**Hand-over after the customer visit: balcony solar battery storage unit**

The customer sells panel kits to people in rented flats. Their users give away the midday surplus and want it back in the evening. They need a battery that stands on the balcony, charges from the panels, feeds the flat through a mains lead and keeps a few appliances running in a power cut. Volume is 50,000 a year.

**Needs**
- Store at least 1.9 kWh.
- Take four panels separately, each up to 550 W, 50 V and 18 A, with MC4-type plugs.
- Feed in 800 W at 230 V, 50 Hz; supply at least 1,000 VA to one CEE 7/3 outlet during a power cut.
- Battery and panel circuits stay below 60 V DC.
- At most 470 wide, 320 deep and 290 mm high, and 30 kg.
- Two hand grips, with finger room at least 100 long, 18 high and 30 mm deep. Together they bear a 600 N jerk.
- IP65, and silent: it stands beside bedrooms.
- Full output in 40 °C shade, with no outer surface above 75 °C. It must also charge on days of −15 °C.
- Leads arrive from the wall side. The mains lead has a moulded coupler up to 30 mm across. Plugs are covered in use but reached without tools; the outlet works with the covers shut.

**Extension battery (already fixed)**
The unit stands on it, on four 24 mm pads spaced 300 × 140 mm, the front pair 55 mm behind our front face. Its pins lie on a line 201 mm behind our front face. From the centre line they are: 10 mm tapered guides at ±191; 6 mm power pins at −19 (minus), −5 (earth) and +19 (plus), 60 A; four sprung 1.5 mm signal pins in a 4 × 5 mm rectangle about +7.

**Maker**
An appliance and power electronics firm with its own assembly and test lines. Its suppliers cover sheet metal, machining, forging, casting, plastics, rubber, extrusion, tube work, winding, circuit boards and catalogue parts.

The designer's answer:

**How many cells, and which way they stand**

I start with the battery, because it is half the mass. Lithium iron phosphate cells give 3.2 V each and 3.65 V when full. Sixteen cells of 40 Ah would store enough, but they reach 16 × 3.65 = 58.4 V, only 1.6 V under the 60 V limit. Eleven cells of 60 Ah store 11 × 3.2 × 60 = 2,112 Wh and stop at 40.2 V. The price is current: 1,200 VA from an empty battery at 27.5 V is 44 A before losses. I accept that and size the battery path for 60 A.

Each cell is 148 × 26 × 144 mm. With 1 mm pads between them and a 10 mm plate at each end, the row is 317 mm long. Front to back, that would use up the whole 320 mm depth and leave nothing for converters. So the row lies across the width and takes 150 mm of depth.

The cells swell with age, so something must hold them together. Foam pads, squeezed by a third, press with about 0.1 MPa × 142 × 140 mm = 2 kN. I estimate 5 kN at end of life, still to be tested. Two stainless straps of 16 × 0.8 mm go round the row, which makes four runs: 5,000 / (4 × 12.8) = 98 MPa. The end plates are hollow 6063 extrusions. Stamped aluminium bars of 30 × 1.5 mm, laser welded to the poles, carry 60 A at 1.3 A/mm².

**Losing 125 W without a fan**

Silence and IP65 rule out blowing air through the box. I estimate 125 W of losses at worst. The heat can leave at the front or at the back. At the front, people would touch the fins, so they go at the back, behind a folded and slotted aluminium guard. The heat sink is die-cast, with fins at 12.5 mm pitch, and it also closes the rear of the housing.

The converters' transistors are cooled from their tops. They sit on the rear face of two upright boards and press through silicone pads on to raised seats. The hottest loses 4 W through 1.1 mm of 3 W/mK pad over 101 mm²: 14.5 K. Chokes and transformer lie in pockets of the casting, potted in heat-conducting polyurethane.

A converter without a transformer would be smaller, but it would tie the battery and panels to mains potential. I therefore use a transformer of 3 to 33 turns between the battery bus and a 400 V link. A double wall in its bobbin parts the two sides. Four separate tracker stages serve the panels, each rated 16 to 60 V, 20 A and 650 W.

**Plugs that come from the wall but stay under cover**

Eight solar sockets on the back would take the fins' place and stand up to 36.5 mm out, before any plug. Instead the housing is wider at the front, below the grips. The rear face of that wide part, 90 mm behind the front, carries the sockets, so plugs lie lengthwise in two side bays. Solar is on the left at 22 mm pitch; mains, data, vent, aerial and button are on the right.

A ribbed polycarbonate door closes each bay. It hinges at its foot, drops 92° outward and hangs on a cord. Magnets hold it shut. Leads enter through windows in the rear flange and rubber grommets in the guard. The smallest opening is 31 mm, which passes the 30 mm coupler.

The backup outlet faces rearward from its own tower on the heat sink, so it works with both doors shut. Its fuse is behind the right door, where the owner can change it by hand.

**One sleeve, sealed at both ends**

An extruded sleeve would be cheap to tool, but its section cannot change along its length, so the port faces would be added walls with more seams. At 50,000 a year I can pay for a die. The housing is A380, die-cast with walls of 3.2 mm at its ends, between two cores that meet 179 mm behind the front. The battery's four seats are at that meeting plane. Four slides form the outside. The price is draft: 0.5° on the front core, 1.7° on the rear one and 1.5° on the port faces.

A cast lid closes the front with 12 M4 screws and the heat sink closes the rear with 11. Each presses a 2 mm silicone cord into a 1.5 mm groove, a 25% squeeze. The sealing faces are milled. A moulded front panel clips over the lid and hides its screws.

The grips are hollow and part of the casting. I load each with 370 N. Over an 80 mm hand, on an underside wall 2.5 mm thick that spans 38 mm, this bends the wall to about 21 MPa, little against A380's yield strength of about 160 MPa. The bending where the hollow grip joins the housing is still to be worked out.

**When a cell fails**

The cells vent upward into a 27 mm channel in the moulded busbar carrier, open at both ends. An epoxy-glass barrier parts it from the boards above. A bought relief valve opens at 10 kPa through a 38 mm hole into the right bay, and an aerosol capsule sits over the barrier. The main fuse is an 80 A ceramic one that breaks 10 kA; I estimate the battery's fault current at 3 kA. Whether the valve passes a cell's gas fast enough, and whether the neighbouring cells survive, is not shown; before release a cell must be driven to failure in a complete unit.

**Standing on the extension**

The underside has a moulded insulator with three slit copper sockets and four signal sockets. Two 10.2 mm holes in the sills, with 13 mm mouths, take the guide pins first. A rubber cap closes the opening when there is no extension.

**What is bought, and the order of building**

Cells, heater, sockets, fuses, valve, outlet, transistors and fasteners are catalogue parts. The battery is built and strapped on the bench, then gets its carrier, bars, barrier and control boards. The magnetics are soldered to the power boards, the boards are screwed to the heat sink, and resin is poured through holes in them. The housing gets its feet, ports and stacking connector, then the heat sink from behind. Four M5 rods guide the battery in from the front and hold it. After the last cables come the lid, doors, front panel and guard.

**Check against the brief**

- Energy: met, 2.11 kWh nominal for the 1.9 asked.
- Four panels: each input meets 550 W, 50 V and 18 A. All four together miss at the bottom of the charge. The bus is rated 70 A, so 2,200 W needs at least 31.4 V; at 27.5 V the limit is 1,925 W. The battery itself takes 60 A, so the rest must go to the mains or be throttled. The bus links, their terminals and the boards' copper must be enlarged for 2,200 / 27.5 = 80 A before release, and their heating tested. Whether the panels may be throttled while the mains takes nothing is a question for the buyer.
- Feed-in of 800 W and backup: designed for 800 W and 1,200 VA; to be tested.
- Below 60 V DC: met for the battery at 40.2 V. Panels of 50 V at 25 °C gain about 0.3% per K of cold, so at −15 °C they reach about 50 × 1.12 = 56 V: still below 60 V, but their data sheets must confirm it.
- Size: met with everything shut, 420 × 287 × 258 mm over feet, screw heads and outlet lid, within 470 × 320 × 290; the depth over the hood that must replace this lid is still to be checked. With both doors open it takes about 795 mm of width.
- Mass: about 26 kg by estimate, to be weighed.
- Grips: finger room about 20 high and 42 mm deep, over 200 mm long, met for 18, 30 and 100; the two are designed for 740 N against a jerk of 600 N, to be tested. Thick gloves will be a tight fit.
- IP65: to be tested. The doors are not sealed, so every port has its own seal and every unused socket needs its cap. The outlet itself misses IP65 while a plug holds its lid open, and a wet mains plug can kill. Before release it needs, in place of that lid, a hood that seals over an angled plug and its lead; a straight plug with the bend of its lead outgrows the 320 − 287 = 33 mm of depth left. So an extension lead with an angled plug must come with the unit and reach indoors, and the hood's fit has to be worked out.
- Silence: there is no fan or motor, but the relays click and the mains chokes may hum; to be tested.
- Heat: I estimate 5 W/K, so 125 / 5 = 25 K and 65 °C in 40 °C air, against 75 °C allowed; to be tested. How warm the cells get inside at full output, and whether their own limit allows it, has to be worked out too.
- Frost: the 100 W pad needs about 32 minutes to warm 12.9 kg of cells by 15 K at 1 kJ/kgK, without losses. That holds at 36 V; from an empty battery at 27.5 V it gives 58 W and needs about 55 minutes. What the battery loses to the cold housing meanwhile must be added to both sums. To be tested.
- Leads and covers: met, with 31 mm for the 30 mm coupler and doors that open by hand, though an MC4 plug, once in, needs its forked key to come off. The outlet faces the wall, so the unit must stand off it by the depth of a plug under its hood.
- Extension: pads (300 × 140 mm, front pair 55 mm back) and pin positions (201 mm back, spaced as given) met; blind mating to be tested.
- Volume: the large parts are cast or moulded for 50,000 a year; cost is not worked out.

Replacing the main fuse means taking off the front panel and lid. I accept that, because live parts then stay behind tools.

The model doesn't have the changes named above yet: it still has the 70 A bus links, terminals and board copper and the outlet's old lid, and it lacks the hood and the extension lead with its angled plug.

design.py (build123d, millimetres) builds the pieces and their assembly, and ends with product, the parts list, where each made piece names the folder of its shop programs. Its other words: bodies: what moves as one, the first standing still; joins: how the copies of a body hold; joints: a tree, each at 0 in the pose drawn; after: joints that move first; holds_by: the pair that keeps a setting, or hand, or load; lifted: off the floor for this move; stops: copies that meet at the end of a range; cables: drawn only; order: each copy with the way it comes from, and how far; show: about six seconds of the product at work; comes_out: pulls right out; slings: cloth or cord fast to two bodies; in_place: wound, tied or threaded where it sits; yearly: how many are made in a year; spec: the ratings, loads, sizes and flows of such a product; drives: what moves each axis; tools: tool points with their payload; harnesses: wires and cables with their ends, holds and runs, cut to length. Part 1 of 5:

FILE: design.py
"""Balcony solar battery: 2.11 kWh, four solar inputs, 1200 VA two-way inverter, IP65."""
import functools
import math

from build123d import *


def around(centres, spots):
    return [(a + u, b + v) for a, b in centres for u, v in spots]


def choke_leads(x, z):
    """Upper and lower lead of the choke at x, z; both face the transistors."""
    return [(x - math.copysign(u, x), z + v) for u, v in CHOKE_LEADS]


# ---- Body
HALF_W, DEPTH, HEIGHT, CORNER = 210, 285, 255, 5
BOTTOM = 3  # the feet lift the body
TOP, MID = BOTTOM + HEIGHT, BOTTOM + HEIGHT / 2
PANEL_Y, LID_Y, SINK_Y, FLANGE_Y = 5.5, 22, 224, 230  # back of the front panel, the two sealed joints, back of the rear flange
SEAM = 0.3
CAST_R, ROOT_R, MOULD_R = 0.8, 0.75, 0.5  # inside corners of castings, of the moulded panel and doors, of small mouldings
SIDES = (1, -1)  # right, left

# ---- Housing
WALL, CORE_DRAFT, SLIDE_DRAFT = 3.2, 0.5, 1.5
SHUT_OFF = 3  # lean of the roof ribs' edges, along which the two cores shut on each other
BAY_X = 166  # back wall of the grip slots and port bays
STEP_X, STEP_Y, STEP_Z, STEP_R = 199, 90, 195, 8  # the wide front part, whose rear face carries the ports
SILL_X, SILL_Z = 204, 5.6
GRIP_Z = 222
GRIP_WALL, GRIP_WEB, GRIP_DRAFT = 2.4, 3, 0.6  # the grips are cored from both ends
RUN_OUT = (4, 2.5)  # the slope by which the grooves between the ribs reach the top
RIBS, RIB_FIRST, RIB_PITCH, RIB_TIP, RIB_HIGH, RIB_DRAFT = 29, 10.4, 7.45, 3.4, 3.5, 4
RIB_YS = [RIB_FIRST + k * RIB_PITCH for k in range(RIBS)]
BAY_MID = RIB_YS[RIBS // 2]
SLOT_RIB_HIGH, SLOT_RIB_L, SLOT_RIB_Z = 2, 16.5, 210  # low ribs at the back of the grip slot
SCREW_IN, LOBE, LOBE_XS = 6.5, 5.6, (-150, -50, 50, 150)  # the battery's rails, which take the lower cover screws
FRONT_LOBE_XS, REAR_LOBE_XS, ROOF_RIB = (-141, -47, 47, 141), (-112.5, 0, 112.5), (16, 6.6)  # the roof bosses of lid and heat sink; the flat rib behind each
RAIL_SCREWS = [(x, BOTTOM + SCREW_IN) for x in LOBE_XS]
RAIL_CORE_W, RAIL_CORE_D, FOOT_BOSS = 6.8, 9, 8  # the rails are hollow between their screws
EAR_X, EAR_R, EAR_L, LID_EAR_Z, SINK_EAR_ZS = 170, 4, 14, 199, (MID, 185)  # outside screw bosses
DOWEL_D, DOWEL_L, DOWEL_IN, DOWEL_EAR, DOWEL_Z = 3, 8, 5, (3.5, 8.5), 158  # two pins locate the heat sink
DOWELS, DOWEL_DRILL, DOWEL_SEAT, DOWEL_HOLE = [(s * EAR_X, DOWEL_Z) for s in SIDES], (2.8, 5.6), 2.98, 3.2
RIDGE_X, RIDGE_Z, RIDGE_CORE, LID_TAB = 197, 99, (10, 4), (10, 24)  # a hollow ridge in each side pocket takes a lid screw half way up
LID_SCREWS = RAIL_SCREWS + [(x, TOP - SCREW_IN) for x in FRONT_LOBE_XS] + [(s * x, z) for x, z in ((EAR_X, LID_EAR_Z), (RIDGE_X, RIDGE_Z)) for s in SIDES]
SINK_SCREWS = RAIL_SCREWS + [(x, TOP - SCREW_IN) for x in REAR_LOBE_XS] + [(s * EAR_X, z) for s in SIDES for z in SINK_EAR_ZS]
TAP_DEPTH, GUARD_TAP, EARTH_TAP, FOOT_TAP, OUTLET_TAP, BOARD_TAP = 9.2, 9.5, 8.3, 6.5, 8.1, 5.2  # all blind
CORD, GROOVE_W, GROOVE_D = 2, 2.5, 1.5  # cover gaskets of 50 Shore A, squeezed 25%
CORD_OUT = GROOVE_W / 2  # the whole groove lies on the housing's wall
FOOT_D, FOOT_SEAT, FOOT_WELL, FOOT_WASHER = 24, 1, 8.6, (12, 4.3, 1)  # each screw clamps a moulded-in washer, ISO 7093
FEET = [(s * LOBE_XS[-1], y) for s in SIDES for y in (55, 195)]

# ---- Front
PANEL_Z = 5
PANEL_WALL, PANEL_RIM, PANEL_RIB, PANEL_HOLLOW_Z = 2.5, 2.3, 1.1, 19
STRIP_Z, STRIP_T, STRIP_LEAN = 40, 0.8, 5
LAMP_X, LAMP_Z = 184.5, 23.5
FLASH = [(1.4, 7.8), (-2.5, -1.2), (-0.5, -1.2), (-2, -7.8), (-1.4, -7.8), (2.5, 1.2), (0.5, 1.2), (2, 7.8)]  # status light
GUIDE_WINDOW = [(-3.2, -9, 1), (0.4, -9, 1), (3.8, 1, 1), (3.2, 9, 1), (-0.4, 9, 1), (-3.8, -1, 1)]  # behind the strip
PANEL_DRIFT, GUIDE_COLLAR, GUIDE_STEM = 0.8, (12, 24, 2), (3.4, 7)  # sun, frost and tolerance shift the panel's ends on the lid
LID_T, LID_RIM, LID_RIB, LID_RIB_Y = 3, 1.8, 1.8, 8
LID_STOCK, LID_RELIEF = 0.8, 0.4  # the sealing land is faced when its groove is cut; the field within stays as cast, and lies back
LID_RIB_XS, LID_RIB_ZS = (-100, 0, 100), (70, 125, 180)
SPIGOT_D, SPIGOT_HIGH, SPIGOT_LEAD, SPIGOT_IN = 4, 4, 12, 6.7  # four cones centre the lid between the outer rails and roof bosses
SPIGOTS = [(s * (xs[-1] - SPIGOT_IN), MID + t * (HEIGHT / 2 - SCREW_IN - SPIGOT_IN)) for s in SIDES for t, xs in ((1, FRONT_LOBE_XS), (-1, LOBE_XS))]
PEGS = [(s * LID_RIB_XS[-1], LID_RIB_ZS[1]) for s in SIDES]
PEG_D, PEG_IN, PEG_SLOT, PEG_SLOT_DEEP, PEG_BOSS = 4.1, 4, (6, 4.9, 2.4), 9, 9.5  # two pegs carry the panel in slots of the lid
HOOKS, HOOK_W, HOOK_Y = [(STEP_X, 52), (BAY_X, 215)], 8, 15.5  # rim that each hook catches by 1, its height; width; catch face
HOOK = [(1.15, PANEL_WALL), (1.2, PANEL_Y), (2.45, PANEL_Y, MOULD_R), (2.5, HOOK_Y + 0.2, 0.3), (1.25, HOOK_Y + 0.2),
        (1.3, HOOK_Y + 0.8), (2.65, HOOK_Y + 3), (3.7, HOOK_Y + 3), (3.9, PANEL_WALL)]  # in from that rim, and y
HOOK_WINDOWS, HOOK_CUT = [(s * (x - 6), z) for s in SIDES for x, z in HOOKS], (14, 3)  # cut through the rim with a slot cutter
LAMP_BOARD, LAMP_BOARD_AT, LAMP_HOLES = (26, 34), (LAMP_X - 6.5, 28, 26), [(-5, -11), (-5, 11)]
LAMP_SCREWS = [(LAMP_BOARD_AT[0] + u, LAMP_BOARD_AT[2] + v) for u, v in LAMP_HOLES]

# ---- Port doors
DOOR_X, DOOR_SKIN, DOOR_RIB, DOOR_L = 207.5, 2.5, 3, (RIBS - 1) * RIB_PITCH + 4
DOOR_KNEE, DOOR_TOP, DOOR_LEAN = 179.5, 202, 13.5
DOOR_T = DOOR_SKIN + DOOR_RIB
HINGE_X, HINGE_Z, JOURNAL, JOURNAL_L, JOURNAL_BORE = DOOR_X - DOOR_T / 2, 9.5, 4.7, 3.2, 5
DOOR_PLAY = 0.5  # at each end; in the sun a door outgrows the housing by as much
BEARING_D, BUSH_D, BUSH_COLLAR, BUSH_IN = 7.5, 7, 8, 3
DOOR_SWING, DOOR_STIFFENERS, STIFFENER_T, STIFFENER_HIGH = 92, (62, 116, 170), 1.2, 2
MAGNET_D, MAGNET_T, MAGNET_X, MAGNET_Z = 6, 8, 189.5, 194
CATCH_POST, CATCH_CORE, CATCH_SEAT, CATCH_BOSS = 10, (4.6, 20), (6.1, 7.95), (9, 10.5)  # what holds the magnets on housing and door
STAY_D, STAY_EYE, STAY_EYE_T, STAY_SLEEVE, STAY_LEAN, STAY_LEAD = 2, (8, 3.2), 2.5, 7, 70, 32  # a cord holds each open door by its top edge
STAY_POST, STAY_POST_D, STAY_BOSS_Y, STAY_TAP, STAY_PILOT = (177, 190), 7, 2 * RIB_PITCH, 6.5, 8  # where its two eyes are screwed

# ---- Heat sink and guard
FIN_Z, FIN_Y, FIN_DRAFT = 123, 282.5, 1  # half height at the root; tips
FINS, FIN_PITCH, FIN_TIP = 26, 12.5, 1.6
TALL_FINS, LOW_FIN_Y = 12, 266  # the middle fins reach the guard; those at the pockets are lower
CHEEK_X, CHEEK_T = 203, 2.2  # the two outer fins
UPPER_NOTCH = [(246, 206, 1), (284, 176), (284, 222)]
LOWER_NOTCH = [(240.5, 162.5, 1), (240.5, 152, 1), (284, 88), (284, 163.5)]
GUARD_X, GUARD_Z, GUARD_T, GUARD_FOLD, GUARD_LIP = 206.5, 112.5, 2, 60, 19.5
POST_R, NOTCH_POST, CHEEK_POSTS = 3.7, (196, 157.5), [(199, 78), (199, 232)]
POST_CORE = (6.4, 25)  # the posts are hollow from their roots
GUARD_SCREWS = [(s * x, z) for s in SIDES for x, z in (CHEEK_POSTS[0], NOTCH_POST, CHEEK_POSTS[1])]
GUARD_SLOT, GUARD_ROWS, GUARD_ROW_PITCH = (7, 60), 3, 70
GUARD_EDGE = 0.2  # its cut edges are broken: rolled by the punch on one face, coined on the other
CABLE_WINDOW, CABLE_X, CABLE_Z, CABLE_EDGE, CABLE_DRAFT = (31, 56, 10), 182.5, 46, 1.5, 4  # the grid lead's 30 coupler is threaded in from behind; both edges are round
SADDLE, SADDLE_AT, SADDLE_FLOOR, SADDLE_PAD = (16, 10.8, 7), (177, 213), 1.8, 3.4  # the user ties the cables down on each sill
OUTLET_AT, OUTLET_Y, OUTLET_WINDOW = (2 * FIN_PITCH, 61), 264.5, (57, 68, 6)  # the outlet faces rearward from a tower, through the guard
TOWER_DRAFT, TOWER_CORE, SHORT_FIN_Z = 2, (4.6, 11), 96  # the tower's bosses are hollow; four fins begin above it
GUARD_WINDOW, GROMMET_Z, GROMMET_T, GROMMET_LIP = (34, 48, 11.5), 50, 1.5, 1.5  # a grommet keeps the cables off the guard's edge
TRAY, TRAY_Y, TRAY_T, TRAY_WALL = (316, 226, 6), 240.5, 3, 2.8  # the room for the power boards
TROUGH_W, TROUGH_R, TROUGH_X, TROUGH_Y, TROUGH_WALL, TROUGH_DRAFT = 52, 4, 9.5 * FIN_PITCH, 279.5, 2.5, 2  # the pockets of the magnetics
FLANGE_T, FLANGE_RIM, BUSH_PAD = 4, 2, (196, 15.5)  # the flange is hollow within its rim, but for the corners that take the door bushes
FIN_ROOT_Y = SINK_Y + FLANGE_T

# ---- Ports
PORT_X, SOLAR_X = 181.5, 184.5
SOLAR_ZS, SOLAR_TURN = [22 * k for k in range(1, 9)], 10  # the latches lie above and below: the forked key comes from the side, over the open door
PV_SHOULDER, PV_BARREL, PV_RIM = 14, 22.5, 33
GRID_Z, NETWORK_Z, METER_Z, VENT_Z, AERIAL_Z, BUTTON_Z = 28, 62, 92, 118, 144, 170
SMALL_PORTS = [(-SOLAR_X, z) for z in SOLAR_ZS] + [(PORT_X, z) for z in (METER_Z, VENT_Z, AERIAL_Z)]  # M12 x 1.5
LARGE_PORTS = [(PORT_X, GRID_Z), (PORT_X, NETWORK_Z)]  # M20 x 1.5
SMALL_HOLE, LARGE_HOLE, BUTTON_HOLE = 12.3, 20.3, 16.2  # gland holes M12 and M20; button
PORT_HOLES = {SMALL_HOLE: SMALL_PORTS, LARGE_HOLE: LARGE_PORTS, BUTTON_HOLE: [(PORT_X, BUTTON_Z)]}
PORT_THREAD, PORT_TAIL, METER_TAIL, METER_HIGH, METER_THREAD = 10, 18, 14, 13, 8
GRID_PINS, METER_PINS = PolarLocations(5, 3, -90).locations, PolarLocations(2.5, 4, 45).locations
BARREL_D, BARREL_L, CAP_GRIP = 22, 22, 10
GRID_PIN_LS, GRID_KEY, GRID_CATCH = (18.5, 16, 16), (2.5, 4, 7.5), (6, 1.5, 7.5, 4)  # earth, live, neutral; keyway and its radius; catch: width, height, place, length
LARGE_FLATS, RING_NUT = 29, (26, 5)  # the bay's wall keeps these hexagons from turning; a tube key no wider than the nut tightens it
BUTTON_TRAVEL, BUTTON_SEAL, BUTTON_TAIL, BUTTON_TABS = 2.5, 0.8, 33, (-4, 0, 4)
VALVE_X, VALVE_AT, VALVE_CAP = 173.5, (198, 90), (44, 12)  # the relief valve has the outlet's flange and gasket
HOLDER_AT, HOLDER_PAD, HOLDER_WALL = (196, 133), 20, 5.5  # the outlet's fuse is changed from the right bay
HOLDER_HIGH, HOLDER_DEEP, HOLDER_TABS, HOLDER_THREAD, CARTRIDGE = 5, 20, [(-3.8, 0), (3.8, 0)], (9, 6), (5.2, 20)  # for a fuse 5x20, IEC 60127
OUTLET_FLANGE, OUTLET_BODY, OUTLET_HIGH = 50, 36, 18.5
OUTLET_HOLES, OUTLET_DEEP, OUTLET_TABS = [(u, v) for u in (-19, 19) for v in (-19, 19)], 20, [(-9.5, 0), (9.5, 0), (0, 10)]
OUTLET_PIN, OUTLET_SWING = (27, 18.5), 100  # the lid's hinge, up and out from the flange's middle
FLAT_SEAL, FLAT_SEAL_FITTED = 1.5, 1.2
EARTH_Y, EARTH_Z, EARTH_BOSS = 150, 160, 8
OUTLET_T, OUTLET_LAND, OUTLET_HOLE, BOSS_D = 3, 46, 38, 9.5
OUTLET_SEAL, OUTLET_STOP = 44.5, 7.5  # the flange is screwed down on four stops round its sealing ring
STACK_Y, STACK_SEAT, STACK_MOUTH, STACK_FLANGE, STACK_DEEP, STACK_WALL = 201, 6.9, (54, 22), (78, 36), 17, 2.5
STACK_R, STACK_FLANGE_T, INSERT_BOSS, INSERT_D, INSERT_L = 5, 3, (8, 10), 4, 8
CAP_T, CAP_BRIM, CAP_PLUG, CAP_LEAD, CAP_TIGHT, CAP_WALL, CAP_TAB = 1.5, 2, 3.2, 1.2, 0.4, 2, (16, 14, 4)
SPONGE, SPONGE_FITTED, SPONGE_HOLE = 2, 1.4, 3.5  # the inserts stand proud of the insulator, and stop its gasket's squeeze at 30%
STACK_Z, SEAT_CUT = STACK_SEAT + SPONGE_FITTED, (75, 42)
STACK_TOP = STACK_Z + STACK_DEEP + STACK_WALL
STACK_HOLES = [(x, y) for x in (-34, 34) for y in (-13, 13)]
POWER_CONTACTS = [(-19, 0), (-5, 0), (19, 0)]  # minus, earth, plus
SIGNAL_X, SIGNAL_BLOCK, SIGNAL_BACK, SIGNAL_SEAT = 7, (9, 10, 2), 4, 2.55
SIGNAL_CONTACTS = [(SIGNAL_X + x, y) for x in (-2, 2) for y in (-2.5, 2.5)]
TOWER_D, TOWER_MOUTH, TOWER_LIP, POWER_SEAT = 10.6, 6.4, 2, 8.05
TOWER_LEAD, SIGNAL_LEAD = 1.1, 0.5  # funnels, which draw the extension's floating plug into line
GUIDES, GUIDE_D, GUIDE_MOUTH = [(s * 191, STACK_Y) for s in SIDES], 10.2, 13  # holes in the sills; the extension's tapered 10 pins enter them before any contact meets
POWER_SOCKET = [(3.7, -17.3), (3.7, -6), (4.03, -5), (4.03, 0), (5.5, 0)]  # radius and z, from the mouth over the knurled band to the collar
POWER_TAIL, POWER_BORE, POWER_SLIT, POWER_THREAD = [(5.5, 2), (2.5, 2), (2.5, 11.5), (2, 12)], (5.6, 14.3), (0.8, 11), (3.2, 12)
POWER_GRIP = [(5.85, 0.4), (5.85, 2.5), (6.2, 3.3), (6.2, 14)]  # diameter and depth: the tines grip the pin near their tips
SIGNAL_SOCKET = [(1.1, -14), (1.1, -5), (1.28, -4.5), (1.28, 0), (1.6, 0)]
SIGNAL_TAIL, SIGNAL_BORE = [(1.6, 1), (0.75, 1), (0.75, 5)], (1.5, 7)

# ---- Battery: eleven 60 Ah cells in series
CELLS, CELL_L, CELL_T, CELL_H, POLE_Y, POLE_D, POLE_H = 11, 148, 26, 144, 50, 14, 2.6
CELL_PAD, FILM, HEATER_T, FLOOR_SHEET = 1, 0.5, 1.5, 1.5
CELL_PITCH = CELL_T + CELL_PAD
CELL_XS = [(k - CELLS // 2) * CELL_PITCH for k in range(CELLS)]
GAP_XS = [x + CELL_PITCH / 2 for x in CELL_XS[:-1]]
PACK_Y, CELL_Z, SKID = 104, 20.5, (8, 146)
PACK_Z = CELL_Z - HEATER_T - FLOOR_SHEET
CELL_MID, DECK = CELL_Z + CELL_H / 2, CELL_Z + CELL_H
STRAP_GAP, ROD_SLOT = 0.5, (8, 6)  # the straps clear the side films; the rods leave it to the rails to set the battery's height
PLATE_X, PLATE_T, PLATE_L = CELL_XS[-1] + CELL_T / 2 + FILM, 10, CELL_L + 2 * (FILM + STRAP_GAP)
BOLT_X, BOLT_RISE, ROD_L, ROD_IN = PLATE_X + PLATE_T / 2, 60, 165, 9
PACK_BOLTS = [(s * BOLT_X, CELL_MID + t * BOLT_RISE) for s in SIDES for t in SIDES]
CORE_Y = PACK_Y + PLATE_L / 2  # the battery's seat, where the housing's two cores meet
WAIST = (CORE_Y - LID_Y) * math.tan(math.radians(CORE_DRAFT))  # what the walls have gained there
GRID_EARTH, STACK_EARTH = (BOLT_X, 215), (100, 13)  # each earth wire has its own screw
ROOF_EARTH, SINK_EARTH, SINK_EARTH_L = (75, TOP - 10), (7.5 * FIN_PITCH, TOP - 10), 12.5  # the ends of the heat sink's earth wire
OUTLET_EARTH = (SINK_EARTH[0], BOTTOM + 10)
SEAT_W, SEAT_L, SEAT_CORE, EARTH_LUG_W, EARTH_LUG_L = 11, 10, (5, 5.5), 9, 6.5  # lugs on the wall, tapped through; the seats' roots are cored from outside
STRAP_W, STRAP_T, STRAP_RISE, PLATE_R, PLATE_TAP = 16, 0.8, 46, 2, 6.8
SPLICE_L = 60  # it lies on an end plate
SHOULDER_HIGH, SHOULDER_W, RIB_SETBACK = 1.4, 3, 3
PLATE_CELLS, PLATE_CELL_PITCH, PLATE_WALL = 5, 22, 2.5
CELL_PAD_FREE, HOOP_STRETCH = 1.5, 0.2  # squeezed by a third, the pads press with 2 kN, and with 5 kN once the cells have swollen
HOOP_L = 2 * (PLATE_X + PLATE_T) - HOOP_STRETCH
BAR, BAR_T, BAR_HUMP, SIGHT_D = (45, 30), 1.5, 3.6, 3
LINK_W, LINK_T, LINK_WEB, LINK_ENDS = 20, 2, 13, (9, 8)
CELL_BARS = [(x, POLE_Y if k % 2 else -POLE_Y) for k, x in enumerate(GAP_XS)]
CARRIER_T, CARRIER_H, BARRIER_T, BOARD_POST, STUD_POST = 2, 10, 1, 18, 12
DECK_L, CARRIER_RIM, GAS_CHANNEL, BAR_WALL, BAR_WALL_END = PLATE_L + 4, 1.8, 27, 1.2, POLE_Y + BAR[1] / 2 + 4
POST_D, PILOT_D, PILOT_L = 6.4, 2.45, 10
STUD_PLATE, STUD_PLATE_T, STUD_PROUD, STUD_WALL, STUD_L = (16, 14), 3, 0.3, 2, 15  # the bars lie on the studs' plates, so that no plastic is clamped
INNER_ROW, OUTER_ROW, FUSE_PITCH, FUSE_BLADE = 23, 69, 41.8, 0.8
STUDS = [(CELL_XS[0], INNER_ROW, STUD_POST), (CELL_XS[-1], -INNER_ROW, STUD_POST), (CELL_XS[-1] - FUSE_PITCH, -INNER_ROW, STUD_POST + LINK_T)]  # minus, plus, fused plus
CARRIER_SCREWS = [(s * BOLT_X, t * 45) for s in SIDES for t in SIDES]
BARRIER_SCREWS = [(s * 150, t * OUTER_ROW) for s in SIDES for t in SIDES]
CAPSULE_X, CAPSULE_EARS = -27, 81
CAPSULE_SCREWS = [(CAPSULE_X + s * CAPSULE_EARS / 2, OUTER_ROW) for s in SIDES]
TAP_LANE, TAP_NOTCH, TAP_WINDOW = 31.5, (28.5, 44), (26, 8)  # the sense wires' way along the bars, through the carrier's walls and the barrier
TAP_EXITS = {-1: GAP_XS[7], 1: GAP_XS[6]}  # front row, rear row
SENSED_BARS, THERMISTOR, THERMISTOR_AT = (0, 9, 4), (4, 6, 2), (9, 41)
TAP_FUSE, TAP_TAB, TAP_FUSE_AT, END_FUSE_AT = (3.2, 11), (17, 4, 0.3), (20, 39.5), (8, 41.5)  # each sense wire starts in a fuse; where it leaves that on a cell bar, a terminal bar
HEATER_LEAD_X, HEATER_TAB = -95, (14, 10)

# ---- Boards and what cools them
BOARD_T, BOARD_HOLE, BOARD_BOSS, LEAD_PLAY, LEG_HOLE = 1.6, 3.2, 7, 0.2, 2.5
BMS_BOARD, BMS_AT, BMS_HOLES = (150, 104), (-40.5, -23), [(x, y) for x in (-54, 54) for y in (-46, 46)]
COMM_BOARD, COMM_AT, COMM_HOLES = (90, 58), (101, 46), [(x, y) for x in (-40, 40) for y in (-23, 23)]
DECK_POSTS = [(at[0] + x, at[1] + y) for at, holes in ((BMS_AT, BMS_HOLES), (COMM_AT, COMM_HOLES)) for x, y in holes]
FET_T, FET_LEADS, BRIDGE = 2.3, (9.2, 15), [(u, v) for u in (-8, 8) for v in (-9, 9)]  # four top-cooled transistors share a pad
PAD, PAD_T, PAD_FITTED, SEAT_H = (32, 36), 1.5, 1.1, 1.6
SPREADER, SPREADER_AT, SPREADER_FOOT, SPREADER_HOLES = (70, 54), (-10, 5), 7, [(x, y) for x in (-25, 25) for y in (-23.5, 23.5)]
SPREADER_T, SPREADER_FINS, SPREADER_FIN = 3, (17.5, 10.5, 3.5), (2.2, 1.6, 12)  # a fin: root, tip, height
BMS_BRIDGES = [(SPREADER_AT[0] + s * 17, SPREADER_AT[1]) for s in SIDES]
POWER_Y = TRAY_Y - SEAT_H - PAD_FITTED - FET_T  # underside of the two power boards
POWER_H, TRACKER_XS, INVERTER_XS = 219, (-156, -24), (-20, 156)
BOSS_ZS = [MID + k * 103.5 for k in (-1, 0, 1)]
STAGE_X, STAGE_PITCH = 61, 48
CLAMP_ZS = [MID + s * STAGE_PITCH for s in SIDES]  # screws between the bridges keep the boards from bowing off the pads
TRACKER_SCREWS = [(-STAGE_X, z) for z in CLAMP_ZS] + [(x, z) for x in (-151.5, -84.5, -28.5) for z in BOSS_ZS]
INVERTER_SCREWS = [(STAGE_X, z) for z in CLAMP_ZS] + [(x, z) for x in (-15, 84.5, 151.5) for z in BOSS_ZS]
STAGE_ZS = [MID + (k - 1.5) * STAGE_PITCH for k in range(4)]
TRACKER_BRIDGES = [(-STAGE_X, z) for z in STAGE_ZS]  # one four-switch buck-boost stage for each input
BATTERY_BRIDGE, MAINS_BRIDGES = (STAGE_X, STAGE_ZS[3]), [(STAGE_X, STAGE_ZS[2]), (STAGE_X, STAGE_ZS[1])]  # link bridge, output bridge
SINK_BRIDGES = TRACKER_BRIDGES + [BATTERY_BRIDGE] + MAINS_BRIDGES
TAB_WINDOW, TAB_WINDOW_AT = (32, 26, 4), (OUTLET_AT[0], OUTLET_AT[1] + 4)  # the outlet's wires pass the inverter board here
FILL_D, FILL_HOLES = 5, [(-138, MID), (97.5, 46), (139, 224)]  # the resin is dosed through the boards

# ---- Terminals and plugs on the boards
TERMINAL_W, TERMINAL_L, TERMINAL_H, TERMINAL_T, LEG_W, LEG_L, LEG_PITCH = 12, 16, 9, 1.2, 1.9, 2.8, 4.1
TERMINAL_LEGS = [(s * (TERMINAL_L - TERMINAL_T) / 2, t * LEG_PITCH) for s in SIDES for t in (1, 0, -1)]
TERMINAL_XS, BUS_ZS, STACK_TERMINAL_ZS = (-35.5, -8.5), (222.5, 206.5), (70, 86)  # tracker and inverter; plus and minus
CLINCH_HOLE, BUS_LINK_T = 6.4, 2
BMS_TERMINALS = [(-64, 33), (35.5, -8)]  # from the cells, to the bus
MINUS_SPAN = Vector(BMS_AT) + Vector(BMS_TERMINALS[0]) - Vector(STUDS[0][:2])  # the link from the cells' minus stud to the board
MINUS_W, MINUS_WEB, MINUS_RISE = 14, 11, BOARD_POST + BOARD_T + TERMINAL_H - STUD_POST - LINK_T
LUG_T = 0.8
TRACKER_TERMINALS = [(TERMINAL_XS[0], z) for z in BUS_ZS + STACK_TERMINAL_ZS]
INVERTER_TERMINALS = [(TERMINAL_XS[1], z) for z in BUS_ZS]
SOLAR_PLUG = -147.5  # the others: pin 1, and the socket's turn
TRACKER_PLUGS = {"link": (-72, 234, 0), "heater": (-120, 233, 0), "stack": (-88, 85, 0)}
INVERTER_PLUGS = {"tracker": (6, 234, 0), "link": (100, 234, 0), "grid": (131, 169, 0), "outlet": (116, 60, 0)}
BMS_PLUGS = {"front": (69, -18, 90), "rear": (69, 9, 90), "link": (69, 34, 90), "button": (69, -38, 90)}
COMM_PLUGS = {"inverter": (2, 23.5, 0), "management": (-40, -4, 90), "meter": (24, -24, 0), "lamp": (12, -24, 0), "network": (-26, -12, 0)}
JACK, JACK_HOLES = (16, 21.3, 13.5), [(3.25, 5.7, 10.95), (1.6, 7.75, 14)]  # pegs and shield tabs: diameter, and place from the middle of the mouth
JACK_AT, = around([COMM_PLUGS["network"][:2]], [(4.45, -17.3)])
RADIO_AT, RADIO_SOCKET, LAMP_PLUG = (9, 6), (5.7, 6.5, 3.2), (-2, -2, 90)

# ---- Cable tie mounts
TIE_BASE, TIE_HIGH, TIE_PITCH = 12.7, 3.3, 14
TIE_Y, SOLAR_TIE_Z, GRID_TIE_Z = 125, 242, 235  # on the side walls, over the battery
SOLAR_POCKET_TIES, GRID_POCKET_TIE = [(39, 80), (48, 130)], (46, 114)  # y and z
PLATE_TIES, DECK_TIES = {"network": (39, 118), "ports": (54, 118)}, {"ports": (151, -1, 0), "network": (128, -65, 90), "button": (75, -56, 90)}

# ---- Magnetics
RING_OD, RING_ID, RING_H, BUILD, CHOKE_PAD = 40, 24, 29, 3, 1
TURN_GAP, GAP_ANGLE = 1, 10  # where a choke's first and last turn part, and rise to the board
SOLAR_CHOKES = [(-TROUGH_X, z) for z in STAGE_ZS]
GRID_CHOKES, TRANSFORMER = [(TROUGH_X, z) for z in STAGE_ZS[:2]], (TROUGH_X, STAGE_ZS[3] + 1.5)
CHOKES = SOLAR_CHOKES + GRID_CHOKES
TRACKER_TROUGH, FILTER_TROUGH, TRANSFORMER_TROUGH = TROUGHS = [(-TROUGH_X, MID, 200), (TROUGH_X, MID - STAGE_PITCH, 104), (*TRANSFORMER, 53)]  # x, z, length
WOUND_H = CHOKE_PAD + RING_H + 2 * BUILD  # all windings end at this height over the trough's floor
SOLAR_LEAD, GRID_LEAD, PRIMARY_LEAD, SECONDARY_LEAD = 3.5, 1.4, 4.6, 1.4  # the windings' own ends, twisted and tinned
STAND_OFF, CHOKE_LEADS = TROUGH_Y - WOUND_H - POWER_Y, [(14.4, s * 7) for s in SIDES]  # from the windings to the boards
LEAD_L = STAND_OFF + BOARD_T + 1.4
BASE, BASE_T, BASE_HOLE, BASE_WALL, BASE_FOOT, SOLDER_ROOM = (38, 23, 3), 2.4, 12, 1.4, 2.5, 3
BASE_TUBES = [(lead + LEAD_PLAY, high, [(s * u, v) for u, v in CHOKE_LEADS]) for s, lead, high in ((1, SOLAR_LEAD, STAND_OFF - SOLDER_ROOM), (-1, GRID_LEAD, STAND_OFF))]
ETD_W, ETD_HALF, ETD_LEG, ETD_WINDOW, ETD_WINDOW_H = 48.7, 24.7, 16.3, 37, 18.1  # ETD 49
BOBBIN_BORE, BOBBIN_TUBE, BOBBIN_D, BOBBIN_L, CHAMBER, COIL_D, COIL_LEADS = 17, 19.4, 35.6, 35.4, (2.4, 16.4), 34.4, [(-5, 10), (5, 10)]
BOBBIN_FOOT, BOBBIN_GAP = 16, 2  # the gap lies between the walls that part battery side and mains side
COIL_Z = WOUND_H - COIL_D / 2
PRIMARY_LEADS, SECONDARY_LEADS = (around([TRANSFORMER], [(u, s * v) for u, v in COIL_LEADS]) for s in SIDES)
LEADS = [*[(SOLAR_LEAD, choke_leads(*choke)) for choke in SOLAR_CHOKES], *[(GRID_LEAD, choke_leads(*choke)) for choke in GRID_CHOKES],
         (PRIMARY_LEAD, PRIMARY_LEADS), (SECONDARY_LEAD, SECONDARY_LEADS)]

# ---- Fasteners
PITCH, CLEARANCE = {3: 0.5, 4: 0.7, 5: 0.8}, {3: 3.4, 4: 4.5, 5: 5.5}  # ISO 261, ISO 273
COUNTERSINK, CONICAL_T, SERRATED_T, WASHER_T = 6.72, 1.2, 0.8, 1  # head of ISO 10642 M3; the washers, pressed

UP = (Align.CENTER, Align.CENTER, Align.MIN)
DOWN = (Align.CENTER, Align.CENTER, Align.MAX)


# ================================================================ Sketch planes and features

def tan(degrees):
    return math.tan(math.radians(degrees))


def across(y):
    """Sketch in x and z."""
    return Plane.XZ.offset(-y)


def beside(x):
    """Sketch in y and z."""
    return Plane.YZ.offset(x)


def level(z):
    """Sketch in x and y."""
    return Plane.XY.offset(z)


def to_front(spots, y):
    return [Location((x, y, z), (90, 0, 0)) for x, z in spots]


def to_rear(spots, y):
    return [Location((x, y, z), (-90, 0, 0)) for x, z in spots]


def to_right(spots, x):
    return [beside(x).location * Pos(y, z) for y, z in spots]


def to_top(spots, z):
    return [Location((x, y, z)) for x, y in spots]


def to_floor(spots, z):
    return [Location((x, y, z), (180, 0, 0)) for x, y in spots]


def rect(w, h, r=0, u=0, v=0):
    return span(u - w / 2, u + w / 2, v - h / 2, v + h / 2, r)


def span(u0, u1, v0, v1, r=0):
    return [(u0, v0, r), (u1, v0, r), (u1, v1, r), (u0, v1, r)]


def both_sides(half):
    return half + [(-u, *rest) for u, *rest in reversed(half)]


def outline(plane, corners, inset=0.0):
    """The face within corners (u, v, radius), moved inward by inset."""
    if sum(a[0] * b[1] - a[1] * b[0] for a, b in zip(corners, corners[1:] + corners[:1])) < 0:
        corners = corners[::-1]
    points, turns, edges = [Vector(c[0], c[1]) for c in corners], [], []
    for k, corner in enumerate(corners):
        a, b = (points[k] - points[k - 1]).normalized(), (points[(k + 1) % len(points)] - points[k]).normalized()
        half = math.atan2(a.cross(b).Z, a.dot(b)) / 2
        way, inward = math.copysign(1, half), Vector(-(a + b).Y, (a + b).X).normalized()
        tip = points[k] + inward * (inset / math.cos(half))
        r = max(corner[2] - way * inset, 0.3) if any(corner[2:]) else 0
        reach = r * abs(math.tan(half))
        turns.append((tip - a * reach, tip + inward * (way * r * (1 / math.cos(half) - 1)), tip + b * reach, r))
    for k, (start, middle, end, r) in enumerate(turns):
        if (start - turns[k - 1][2]).length > 1e-6:
            edges.append(Edge.make_line(turns[k - 1][2], start))
        if r:
            edges.append(Edge.make_three_point_arc(start, middle, end))
    return plane * Face(Wire(edges))


def flank(a, b):
    """The face between two like edges."""
    if a.geom_type == GeomType.LINE:
        return Face(Wire.make_polygon([a @ 0, a @ 1, b @ 1, b @ 0]))
    if (b.arc_center - a.arc_center).cross(a.normal()).length > 1e-6:
        return Face.make_surface_from_curves(a, b)
    return Face.revolve(Edge.make_line(a @ 0, b @ 0), math.degrees(a.length / a.radius), Axis(a.arc_center, (a @ 0 - a.arc_center).cross(a % 0)))


def tapered(wide, narrow, mode=Mode.ADD):
    """The solid between two like outlines, with flat and conical sides."""
    add(Solid(Shell([wide, narrow, *map(flank, wide.edges(), narrow.edges())])), mode=mode)


def prism(corners, plane, start, end, draft=0, inset=0.0, mode=Mode.ADD):
    """Extrudes an outline from start to end; a positive draft narrows it on the way."""
    face, way = outline(plane(start), corners, inset), plane(end).origin - plane(start).origin
    if draft:
        tapered(face, outline(plane(end), corners, inset + way.length * tan(draft)), mode)
    else:
        extrude(face, way.length, dir=way.normalized(), mode=mode)


def turned(profile, mode=Mode.ADD):
    """Revolves (radius, z, corner radius) about z."""
    revolve(outline(Plane.XZ, profile), Axis.Z, mode=mode)


def pattern(shape, places, mode=Mode.ADD):
    with Locations(*places):
        add(shape, mode=mode)


def bosses(places, d, height, draft=2, mode=Mode.ADD):
    """Round bosses whose top, d across, lies at each place."""
    with Locations(*places):
        Cone(d / 2 + height * tan(draft), d / 2, height, align=DOWN, mode=mode)


def cored(places, d, depth, draft=1, r=MOULD_R):
    """Blind holes, d across at each place, as a tapered pin with a rounded tip leaves them."""
    with BuildPart() as pin:
        turned([(0, 0), (d / 2, 0), (d / 2 - depth * tan(draft), -depth, r), (0, -depth)])
    pattern(pin.part, places, Mode.SUBTRACT)


def pinned(places, d, depth, draft):
    """Cast blind holes, d across at each place, as a tapered pin with a pointed tip leaves them."""
    r = d / 2 - depth * tan(draft)
    with BuildPart() as pin:
        turned([(0, 0), (d / 2, 0), (r, r * tan(35) - depth), (0, -depth)])
    pattern(pin.part, places, Mode.SUBTRACT)


def bores(places, d, depth):
    with Locations(*places):
        Cylinder(d / 2, depth, align=DOWN, mode=Mode.SUBTRACT)


def drilled(places, d, depth):
    with BuildPart() as hole:
        turned([(0, 0), (d / 2, 0), (d / 2, -depth), (0, -depth - d / 2 * tan(20))])
    pattern(hole.part, places, Mode.SUBTRACT)


def stepped(places, d, depth, drill, floor):
    """Blind holes that are drilled to the floor, then reamed or tapped to the depth."""
    with BuildPart() as hole:
        turned([(0, 0), (d / 2, 0), (d / 2, -depth), (drill / 2, -depth), (drill / 2, -floor), (0, -floor - drill / 2 * tan(20))])
    pattern(hole.part, places, Mode.SUBTRACT)


def tapped(places, d, depth):
    stepped(places, d, depth, d - PITCH[d], depth + 2.5 * PITCH[d])


def inside_corners(part, *planes):
    """The sharp hollow edges; with planes, those that lie in one of them."""
    first, found = {}, []
    for face in part.faces():
        for edge in face.edges():
            other = first.setdefault(edge, face)
            if other is not face and (not planes or any(all(abs((edge @ t - plane.origin).dot(plane.z_dir)) < 0.01 for t in (0, 0.4, 1)) for plane in planes)):
                if other.normal_at(edge @ 0.5).cross(face.normal_at(edge @ 0.5)).dot(edge % 0.5) > 0.5:
                    found.append(edge)
    return ShapeList(found)


def plate(size, thickness, r=1, holes=(), d=BOARD_HOLE):
    with BuildPart() as sheet:
        with BuildSketch():
            RectangleRounded(*size, r)
            if holes:
                with Locations(*holes):
                    Circle(d / 2, mode=Mode.SUBTRACT)
        extrude(amount=thickness)
    return sheet.part


# ================================================================ Housing

def lobes(face, tip, xs):
    return [c for x in xs for c in ((x - LOBE, face, 2.5), (x - LOBE, tip, 4), (x + LOBE, tip, 4), (x + LOBE, face, 2.5))]


def mouth(side, roof_xs=()):
    """The room's outline: the floor with its rails, the right side as given and its mirror image, the roof with its bosses."""
    left = both_sides(side)[len(side):]
    return lobes(BOTTOM + WALL, BOTTOM + SCREW_IN + LOBE, LOBE_XS) + side + lobes(TOP - WALL, TOP - SCREW_IN - LOBE, roof_xs)[::-1] + left


def ridge(face, r):
    """The corners by which a side wall swerves inward, to pass the lid's side screw at r."""
    tip = RIDGE_X - r * math.sqrt(2)
    return [(face, RIDGE_Z - (face - tip), 3.5), (tip, RIDGE_Z, r), (face, RIDGE_Z + (face - tip), 3.5)]


def on_wall(x, y, z, inward):
    """A place on the housing's inner face, which leans by its core's draft; x and z as at the mouths."""
    slope = tan(CORE_DRAFT) * (1 if y < CORE_Y else (CORE_Y - LID_Y) / (CORE_Y - SINK_Y))
    inset, inward = slope * (y - (LID_Y if y < CORE_Y else SINK_Y)), Vector(inward)
    return Plane(Vector(x, y, z) + inward * inset, x_dir=Vector(0, 1, 0).cross(inward), z_dir=inward - Vector(0, slope, 0)).location


NARROW_SIDE = [(BAY_X - WALL, BOTTOM + WALL, 3), (BAY_X - WALL, TOP - WALL, 3)]
WIDE_SIDE = [(STEP_X - WALL, BOTTOM + WALL, STEP_R - WALL), *ridge(STEP_X - WALL, LOBE), (STEP_X - WALL, STEP_Z - WALL, STEP_R - WALL), (BAY_X - WALL, STEP_Z - WALL, 3.5), NARROW_SIDE[1]]
GRIP = [(BAY_X, GRIP_Z - (HALF_W - BAY_X) * tan(SLIDE_DRAFT)), (HALF_W, GRIP_Z, 2), (HALF_W, TOP, CORNER), (BAY_X, TOP)]
GROOVE_FLOOR = [(BAY_X, GRIP_Z - 2), (HALF_W - RIB_HIGH, GRIP_Z - 2), (HALF_W - RIB_HIGH, TOP - RUN_OUT[1]), (HALF_W - RIB_HIGH - 2 * RUN_OUT[0], TOP + RUN_OUT[1]), (BAY_X, TOP + RUN_OUT[1])]
FRONT_MOUTH, REAR_MOUTH = mouth(WIDE_SIDE, FRONT_LOBE_XS), mouth(NARROW_SIDE, REAR_LOBE_XS)
EARTH_LUGS = to_front([GRID_EARTH, ROOF_EARTH], CORE_Y) + to_rear([STACK_EARTH], CORE_Y + EARTH_LUG_L)
SINK_EARTH_FACES, OUTER_EARTH_FACE = to_front([SINK_EARTH, OUTLET_EARTH], SINK_Y), to_right([(EARTH_Y, EARTH_Z)], BAY_X + EARTH_BOSS)  # the outer one is the installer's
VALVE_STOPS = to_right(around([VALVE_AT], OUTLET_HOLES), VALVE_X + FLAT_SEAL_FITTED)
OUTLET_SCREWS = around([OUTLET_AT], OUTLET_HOLES)
OUTLET_STOPS = to_rear(OUTLET_SCREWS, OUTLET_Y + FLAT_SEAL_FITTED)
CATCH_FACES = [Location((s * MAGNET_X, BAY_MID, MAGNET_Z), (0, s * 90, 0)) for s in SIDES]
SEAT_ROOTS = [Location((math.copysign(BAY_X, x), CORE_Y + SEAT_L / 2, z), (0, math.copysign(90, x), 0)) for x, z in PACK_BOLTS]
STAY_FACES = [Location((s * (MAGNET_X - STAY_EYE_T), *STAY_POST), (0, s * 90, 0)) for s in SIDES]
SADDLE_Z = SILL_Z + (SILL_X - SADDLE_AT[0]) * tan(SLIDE_DRAFT) + SADDLE_PAD
SADDLE_SEATS = [Location((s * SADDLE_AT[0], SADDLE_AT[1], SADDLE_Z), (0, s * SLIDE_DRAFT, 0)) for s in SIDES]
HOLDER_SEAT = on_wall(BAY_X - WALL, *HOLDER_AT, (-1, 0, 0))  # of its nut; the pad outside is parallel to it
HOLDER_PLACE = HOLDER_SEAT * Pos(0, 0, -HOLDER_WALL) * Rot(X=180)


def on_step(spots, out=0.0):
    """Places on the port faces, which lean by the slides' draft."""
    return [Pos(x, STEP_Y - (abs(x) - PORT_X) * tan(SLIDE_DRAFT), z) * Rot(Z=-math.copysign(SLIDE_DRAFT, x)) * Rot(X=-90) * Pos(0, 0, out) for x, z in spots]


def port_way(side, length=1.0):
    return [side * length * math.sin(math.radians(SLIDE_DRAFT)), length * math.cos(math.radians(SLIDE_DRAFT)), 0]


def rib_section(root, tip, y=0, r=1):
    half = RIB_TIP / 2 + (tip - root) * tan(RIB_DRAFT)
    return [(root, y - half), (tip, y - RIB_TIP / 2, r), (tip, y + RIB_TIP / 2, r), (root, y + half)]


def housing_ribs():
    """The ribs of both grips, and the low ones at the back of both slots."""
    root, half = HALF_W - RIB_HIGH - RUN_OUT[0] - 1, RIB_PITCH / 2 - 0.2
    with BuildPart() as rib:
        prism(GROOVE_FLOOR, across, -half, half)
        prism(rib_section(root, HALF_W), level, GRIP_Z - 2, TOP + RUN_OUT[1])
        split(bisect_by=beside(root))
        fillet(inside_corners(rib.part), CAST_R)
        prism(GRIP, across, -half, half, mode=Mode.INTERSECT)
        prism(GROOVE_FLOOR, across, -half, half, inset=0.4, mode=Mode.SUBTRACT)
    with BuildPart() as slot_rib:
        prism(rect(2 * half, SLOT_RIB_L + 2, 0, 0, SLOT_RIB_Z), beside, BAY_X, BAY_X - 0.5)
        prism(rect(RIB_TIP, SLOT_RIB_L, 0, 0, SLOT_RIB_Z), beside, BAY_X + SLOT_RIB_HIGH, BAY_X, -2 * RIB_DRAFT)
        fillet(inside_corners(slot_rib.part), MOULD_R)
    rows = [(rib.part, y) for y in RIB_YS] + [(slot_rib.part, y) for y in RIB_YS if y > LID_Y + EAR_L + RIB_PITCH / 2]
    return [Location((0, y, 0), (0, 0, turn)) * part for part, y in rows for turn in (0, 180)]

def housing_side():
    """What stands outside the right wall: grip, step, sill and bosses."""
    with BuildPart() as side:
        prism(GRIP, across, PANEL_Y + SEAM, SINK_Y)
        prism(GROOVE_FLOOR, across, PANEL_Y, SINK_Y, mode=Mode.INTERSECT)
        hollow = span(BAY_X + SEAM / 2, HALF_W - RIB_HIGH - GRIP_WALL, GRIP_Z + GRIP_WALL, TOP - GRIP_WALL, 3)
        prism(hollow, across, PANEL_Y, BAY_MID - GRIP_WEB / 2, GRIP_DRAFT, mode=Mode.SUBTRACT)
        prism(hollow, across, SINK_Y, BAY_MID + GRIP_WEB / 2, GRIP_DRAFT, mode=Mode.SUBTRACT)
        prism([(BAY_X - 1, PANEL_Y), (BAY_X + 3.5 * SEAM, PANEL_Y), (BAY_X + 2 * SEAM, LID_Y), (BAY_X - 1, LID_Y)], level, GRIP_Z - 5, TOP, mode=Mode.SUBTRACT)  # room for the lid
        with BuildPart():
            prism([(BAY_X, BOTTOM), (STEP_X, BOTTOM), (STEP_X, STEP_Z, STEP_R), (BAY_X, STEP_Z + (STEP_X - BAY_X) * tan(SLIDE_DRAFT))], across, LID_Y, STEP_Y + WALL)
            split(bisect_by=Plane(on_step([(PORT_X, MID)])[0]), keep=Keep.BOTTOM)
        prism([(BAY_X, BOTTOM), (SILL_X, BOTTOM), (SILL_X, SILL_Z, 1), (BAY_X, SILL_Z + (SILL_X - BAY_X) * tan(SLIDE_DRAFT))], across, LID_Y, SINK_Y)
        reach = SADDLE[0] / 2 + 1
        with BuildPart():  # the tie saddle's pad
            prism(rect(SADDLE[1] + 2, 2 * (SADDLE_Z - reach * tan(SLIDE_DRAFT)), 1, SADDLE_AT[1]), beside, SADDLE_AT[0] + reach, BAY_X, -SLIDE_DRAFT)
            split(bisect_by=level(SILL_Z))
        ears = [(EAR_X, BAY_X, LID_Y, LID_EAR_Z, EAR_R, EAR_L, 4), (RIDGE_X, STEP_X, LID_Y, RIDGE_Z, EAR_R, EAR_L, 0), (EAR_X, BAY_X, SINK_Y, DOWEL_Z, *DOWEL_EAR, 0)]
        for x, wall, y, z, r, long, low in ears + [(EAR_X, BAY_X, SINK_Y, z, EAR_R, EAR_L, 0) for z in SINK_EAR_ZS]:
            with BuildPart():
                prism(span(y - long, y + long, z - r - low, z + r, 3), beside, x + r, wall, -3)
                prism(span(LID_Y, SINK_Y, BOTTOM, TOP), beside, BAY_X, HALF_W, mode=Mode.INTERSECT)
        post = to_right([(BAY_MID, MAGNET_Z)], MAGNET_X)  # door catch
        bosses(post, CATCH_POST, MAGNET_X - BAY_X, SLIDE_DRAFT)
        pinned(post, *CATCH_CORE, 2.5)
        bosses(STAY_FACES[:1], STAY_POST_D, MAGNET_X - STAY_EYE_T - BAY_X, SLIDE_DRAFT)
    return side.part


def roof_bosses(y, xs):
    """Each stands on a flat, widening rib, along which the core from the far end draws."""
    (wide, deep), long = ROOF_RIB, abs(CORE_Y - y)
    ends = [(y, wide / 2, deep), (CORE_Y, wide / 2 + long * tan(SHUT_OFF), deep - long * tan(CORE_DRAFT))]
    with BuildPart() as row:
        for x in xs:
            tapered(*[outline(across(at), span(x - half, x + half, TOP - down, TOP)) for at, half, down in ends])
            prism([(x - LOBE, TOP - 1), (x - LOBE, TOP - SCREW_IN - LOBE, 4), (x + LOBE, TOP - SCREW_IN - LOBE, 4), (x + LOBE, TOP - 1)], across, y, y + math.copysign(EAR_L, CORE_Y - y), 6)
        fillet(inside_corners(row.part), CAST_R)
    return row.part


def front_room():
    """Where the battery stands, with the two side pockets behind the ports."""
    start = STEP_Y - 2 * WALL
    with BuildPart() as room:
        prism(mouth(WIDE_SIDE), across, LID_Y, STEP_Y + WALL, CORE_DRAFT)
        for wall in on_step([(s * PORT_X, MID) for s in SIDES], -WALL):
            split(bisect_by=Plane(wall), keep=Keep.BOTTOM)
        fillet([edge for edge in room.edges().filter_by_position(Axis.Y, start, CORE_Y) if abs(edge.center().X) > 1], 2 * CAST_R)
        prism(mouth(NARROW_SIDE), across, start, CORE_Y, CORE_DRAFT, (start - LID_Y) * tan(CORE_DRAFT))
        add(roof_bosses(LID_Y, FRONT_LOBE_XS), mode=Mode.SUBTRACT)
        fillet(room.edges(Select.NEW).filter_by_position(Axis.Y, LID_Y + 1, CORE_Y - 1), MOULD_R)
    return room.part


def rear_room():
    """Behind the battery's seats, with the bosses of the earth screws and the pad of the stacking port."""
    end, high = STACK_Y + STACK_FLANGE[1] / 2, BOTTOM + WALL + WAIST
    with BuildPart() as room:
        tapered(outline(across(SINK_Y), mouth(NARROW_SIDE)), outline(across(CORE_Y), mouth(NARROW_SIDE), WAIST))
        add(roof_bosses(SINK_Y, REAR_LOBE_XS), mode=Mode.SUBTRACT)
        fillet(room.edges(Select.NEW).filter_by_position(Axis.Y, CORE_Y + 1, SINK_Y - 1), MOULD_R)
        with BuildPart(mode=Mode.SUBTRACT):
            for spots, wide, long in ((PACK_BOLTS, SEAT_W, SEAT_L), ([GRID_EARTH], EARTH_LUG_W, EARTH_LUG_L)):
                for x, z in spots:
                    prism(rect(3 * wide, wide, wide / 2 - 0.5, x + math.copysign(wide, x), z), across, CORE_Y, CORE_Y + long, 3)
            for x, z in (STACK_EARTH, ROOF_EARTH):
                prism(rect(EARTH_LUG_W, 3 * EARTH_LUG_W, EARTH_LUG_W / 2 - 0.5, x, z + math.copysign(EARTH_LUG_W, z - MID)), across, CORE_Y, CORE_Y + EARTH_LUG_L, 3)
        fillet(room.edges(Select.NEW).filter_by_position(Axis.Y, CORE_Y + 1, SINK_Y - 1), CAST_R)
        prism([(CORE_Y, BOTTOM), (SINK_Y - 2, BOTTOM + WALL), (end, high - (end - CORE_Y) * tan(CORE_DRAFT)), (CORE_Y, high)], beside, *LOBE_XS[1:3], mode=Mode.SUBTRACT)
    return room.part


@functools.cache
def housing_body():
    """The sleeve without ribs and drilled holes."""
    with BuildPart() as body:
        prism(span(-BAY_X, BAY_X, BOTTOM, TOP), across, LID_Y, SINK_Y)
        side = housing_side()
        add([side, side.mirror(Plane.YZ)])
        with BuildPart():  # the relief valve's land, the installer's earth
            bosses(to_right([VALVE_AT], VALVE_X), OUTLET_LAND, VALVE_X - BAY_X, 3)
            bosses(to_right(around([VALVE_AT], OUTLET_HOLES), VALVE_X), BOSS_D, VALVE_X - BAY_X, 3)
            bosses(OUTER_EARTH_FACE, BOSS_D, EARTH_BOSS, 3)
        with BuildPart(mode=Mode.SUBTRACT):  # cored rails
            for x in LOBE_XS:
                ends = [LID_Y + EAR_L - 1, *[y - s * FOOT_BOSS / 2 for at, y in FEET if at == x for s in SIDES], SINK_Y - EAR_L + 1]
                for pocket in zip(ends[::2], ends[1::2]):
                    prism(span(x - RAIL_CORE_W / 2, x + RAIL_CORE_W / 2, *pocket), level, BOTTOM, BOTTOM + RAIL_CORE_D, 4)
        fillet(inside_corners(body.part) - inside_corners(body.part, across(LID_Y)), CAST_R)  # the lid's seat is milled square
        with BuildPart():  # the valve's stops, the fuse holder's land
            bosses(VALVE_STOPS, OUTLET_STOP, FLAT_SEAL_FITTED, 30)
            bosses([HOLDER_PLACE], HOLDER_PAD, HOLDER_WALL - WALL, 45)
        pinned(SEAT_ROOTS, *SEAT_CORE, 5)
        with BuildPart(mode=Mode.SUBTRACT):
            add([front_room(), rear_room()])
            wide, deep = RIDGE_CORE
            for s in SIDES:
                prism(span(LID_Y + EAR_L + 2, STEP_Y - WALL, RIDGE_Z - wide / 2, RIDGE_Z + wide / 2, 4.5), beside, s * STEP_X, s * (STEP_X - deep), 40)
            bosses(to_right([VALVE_AT], VALVE_X), OUTLET_HOLE, 14, -3)
            bosses(to_floor(FEET, BOTTOM), FOOT_D + 0.8, FOOT_SEAT, -10)
            prism(rect(*STACK_MOUTH, STACK_R, 0, STACK_Y), level, BOTTOM, BOTTOM + 6, 4)
    return body.part


def make_housing():
    with BuildPart() as housing:
        add(housing_body())
        prism(rect(SEAT_CUT[0] + 10, 10, 5, 0, STACK_SEAT + 5), across, SINK_Y, SINK_Y - SEAT_CUT[1], mode=Mode.SUBTRACT)  # milled seat of the stacking gasket
        tapped(to_front(LID_SCREWS, LID_Y) + to_rear(SINK_SCREWS, SINK_Y), 4, TAP_DEPTH)
        stepped(to_rear(DOWELS, SINK_Y), DOWEL_SEAT, DOWEL_IN, *DOWEL_DRILL)
        bores(to_front(PACK_BOLTS, CORE_Y), 5, SEAT_L)  # M5 through
        bores(EARTH_LUGS, 4, EARTH_LUG_L)  # M4 through
        tapped(OUTER_EARTH_FACE, 4, EARTH_TAP)
        tapped(to_floor(FEET, BOTTOM + FOOT_SEAT), 4, FOOT_TAP)
        tapped(VALVE_STOPS, 4, OUTLET_TAP)
        tapped(STAY_FACES, 3, STAY_TAP)
        bores(SADDLE_SEATS, 4, SADDLE_Z)  # M4 through
        bores([HOLDER_PLACE], SMALL_HOLE, HOLDER_WALL + 1)
        drilled(CATCH_FACES, *CATCH_SEAT)  # the magnets' seats are drilled, for a thin and even glue line
        with Locations(*to_floor(around([(0, STACK_Y)], STACK_HOLES), BOTTOM)):
            CounterSinkHole(CLEARANCE[3] / 2, COUNTERSINK / 2, STACK_SEAT - BOTTOM, 90)
        with Locations(*to_floor(GUIDES, BOTTOM)):
            CounterSinkHole(GUIDE_D / 2, GUIDE_MOUTH / 2, SILL_Z, 90)
        for d, spots in PORT_HOLES.items():
            bores(on_step(spots, 1), d, WALL + 2)
        add(housing_ribs())
    return housing.part


def groove(edge, start, end):
    with BuildPart() as band:
        prism(edge, across, start, end, inset=-CORD_OUT - GROOVE_W / 2)
        prism(edge, across, start, end, inset=-CORD_OUT + GROOVE_W / 2, mode=Mode.SUBTRACT)
    return band.part
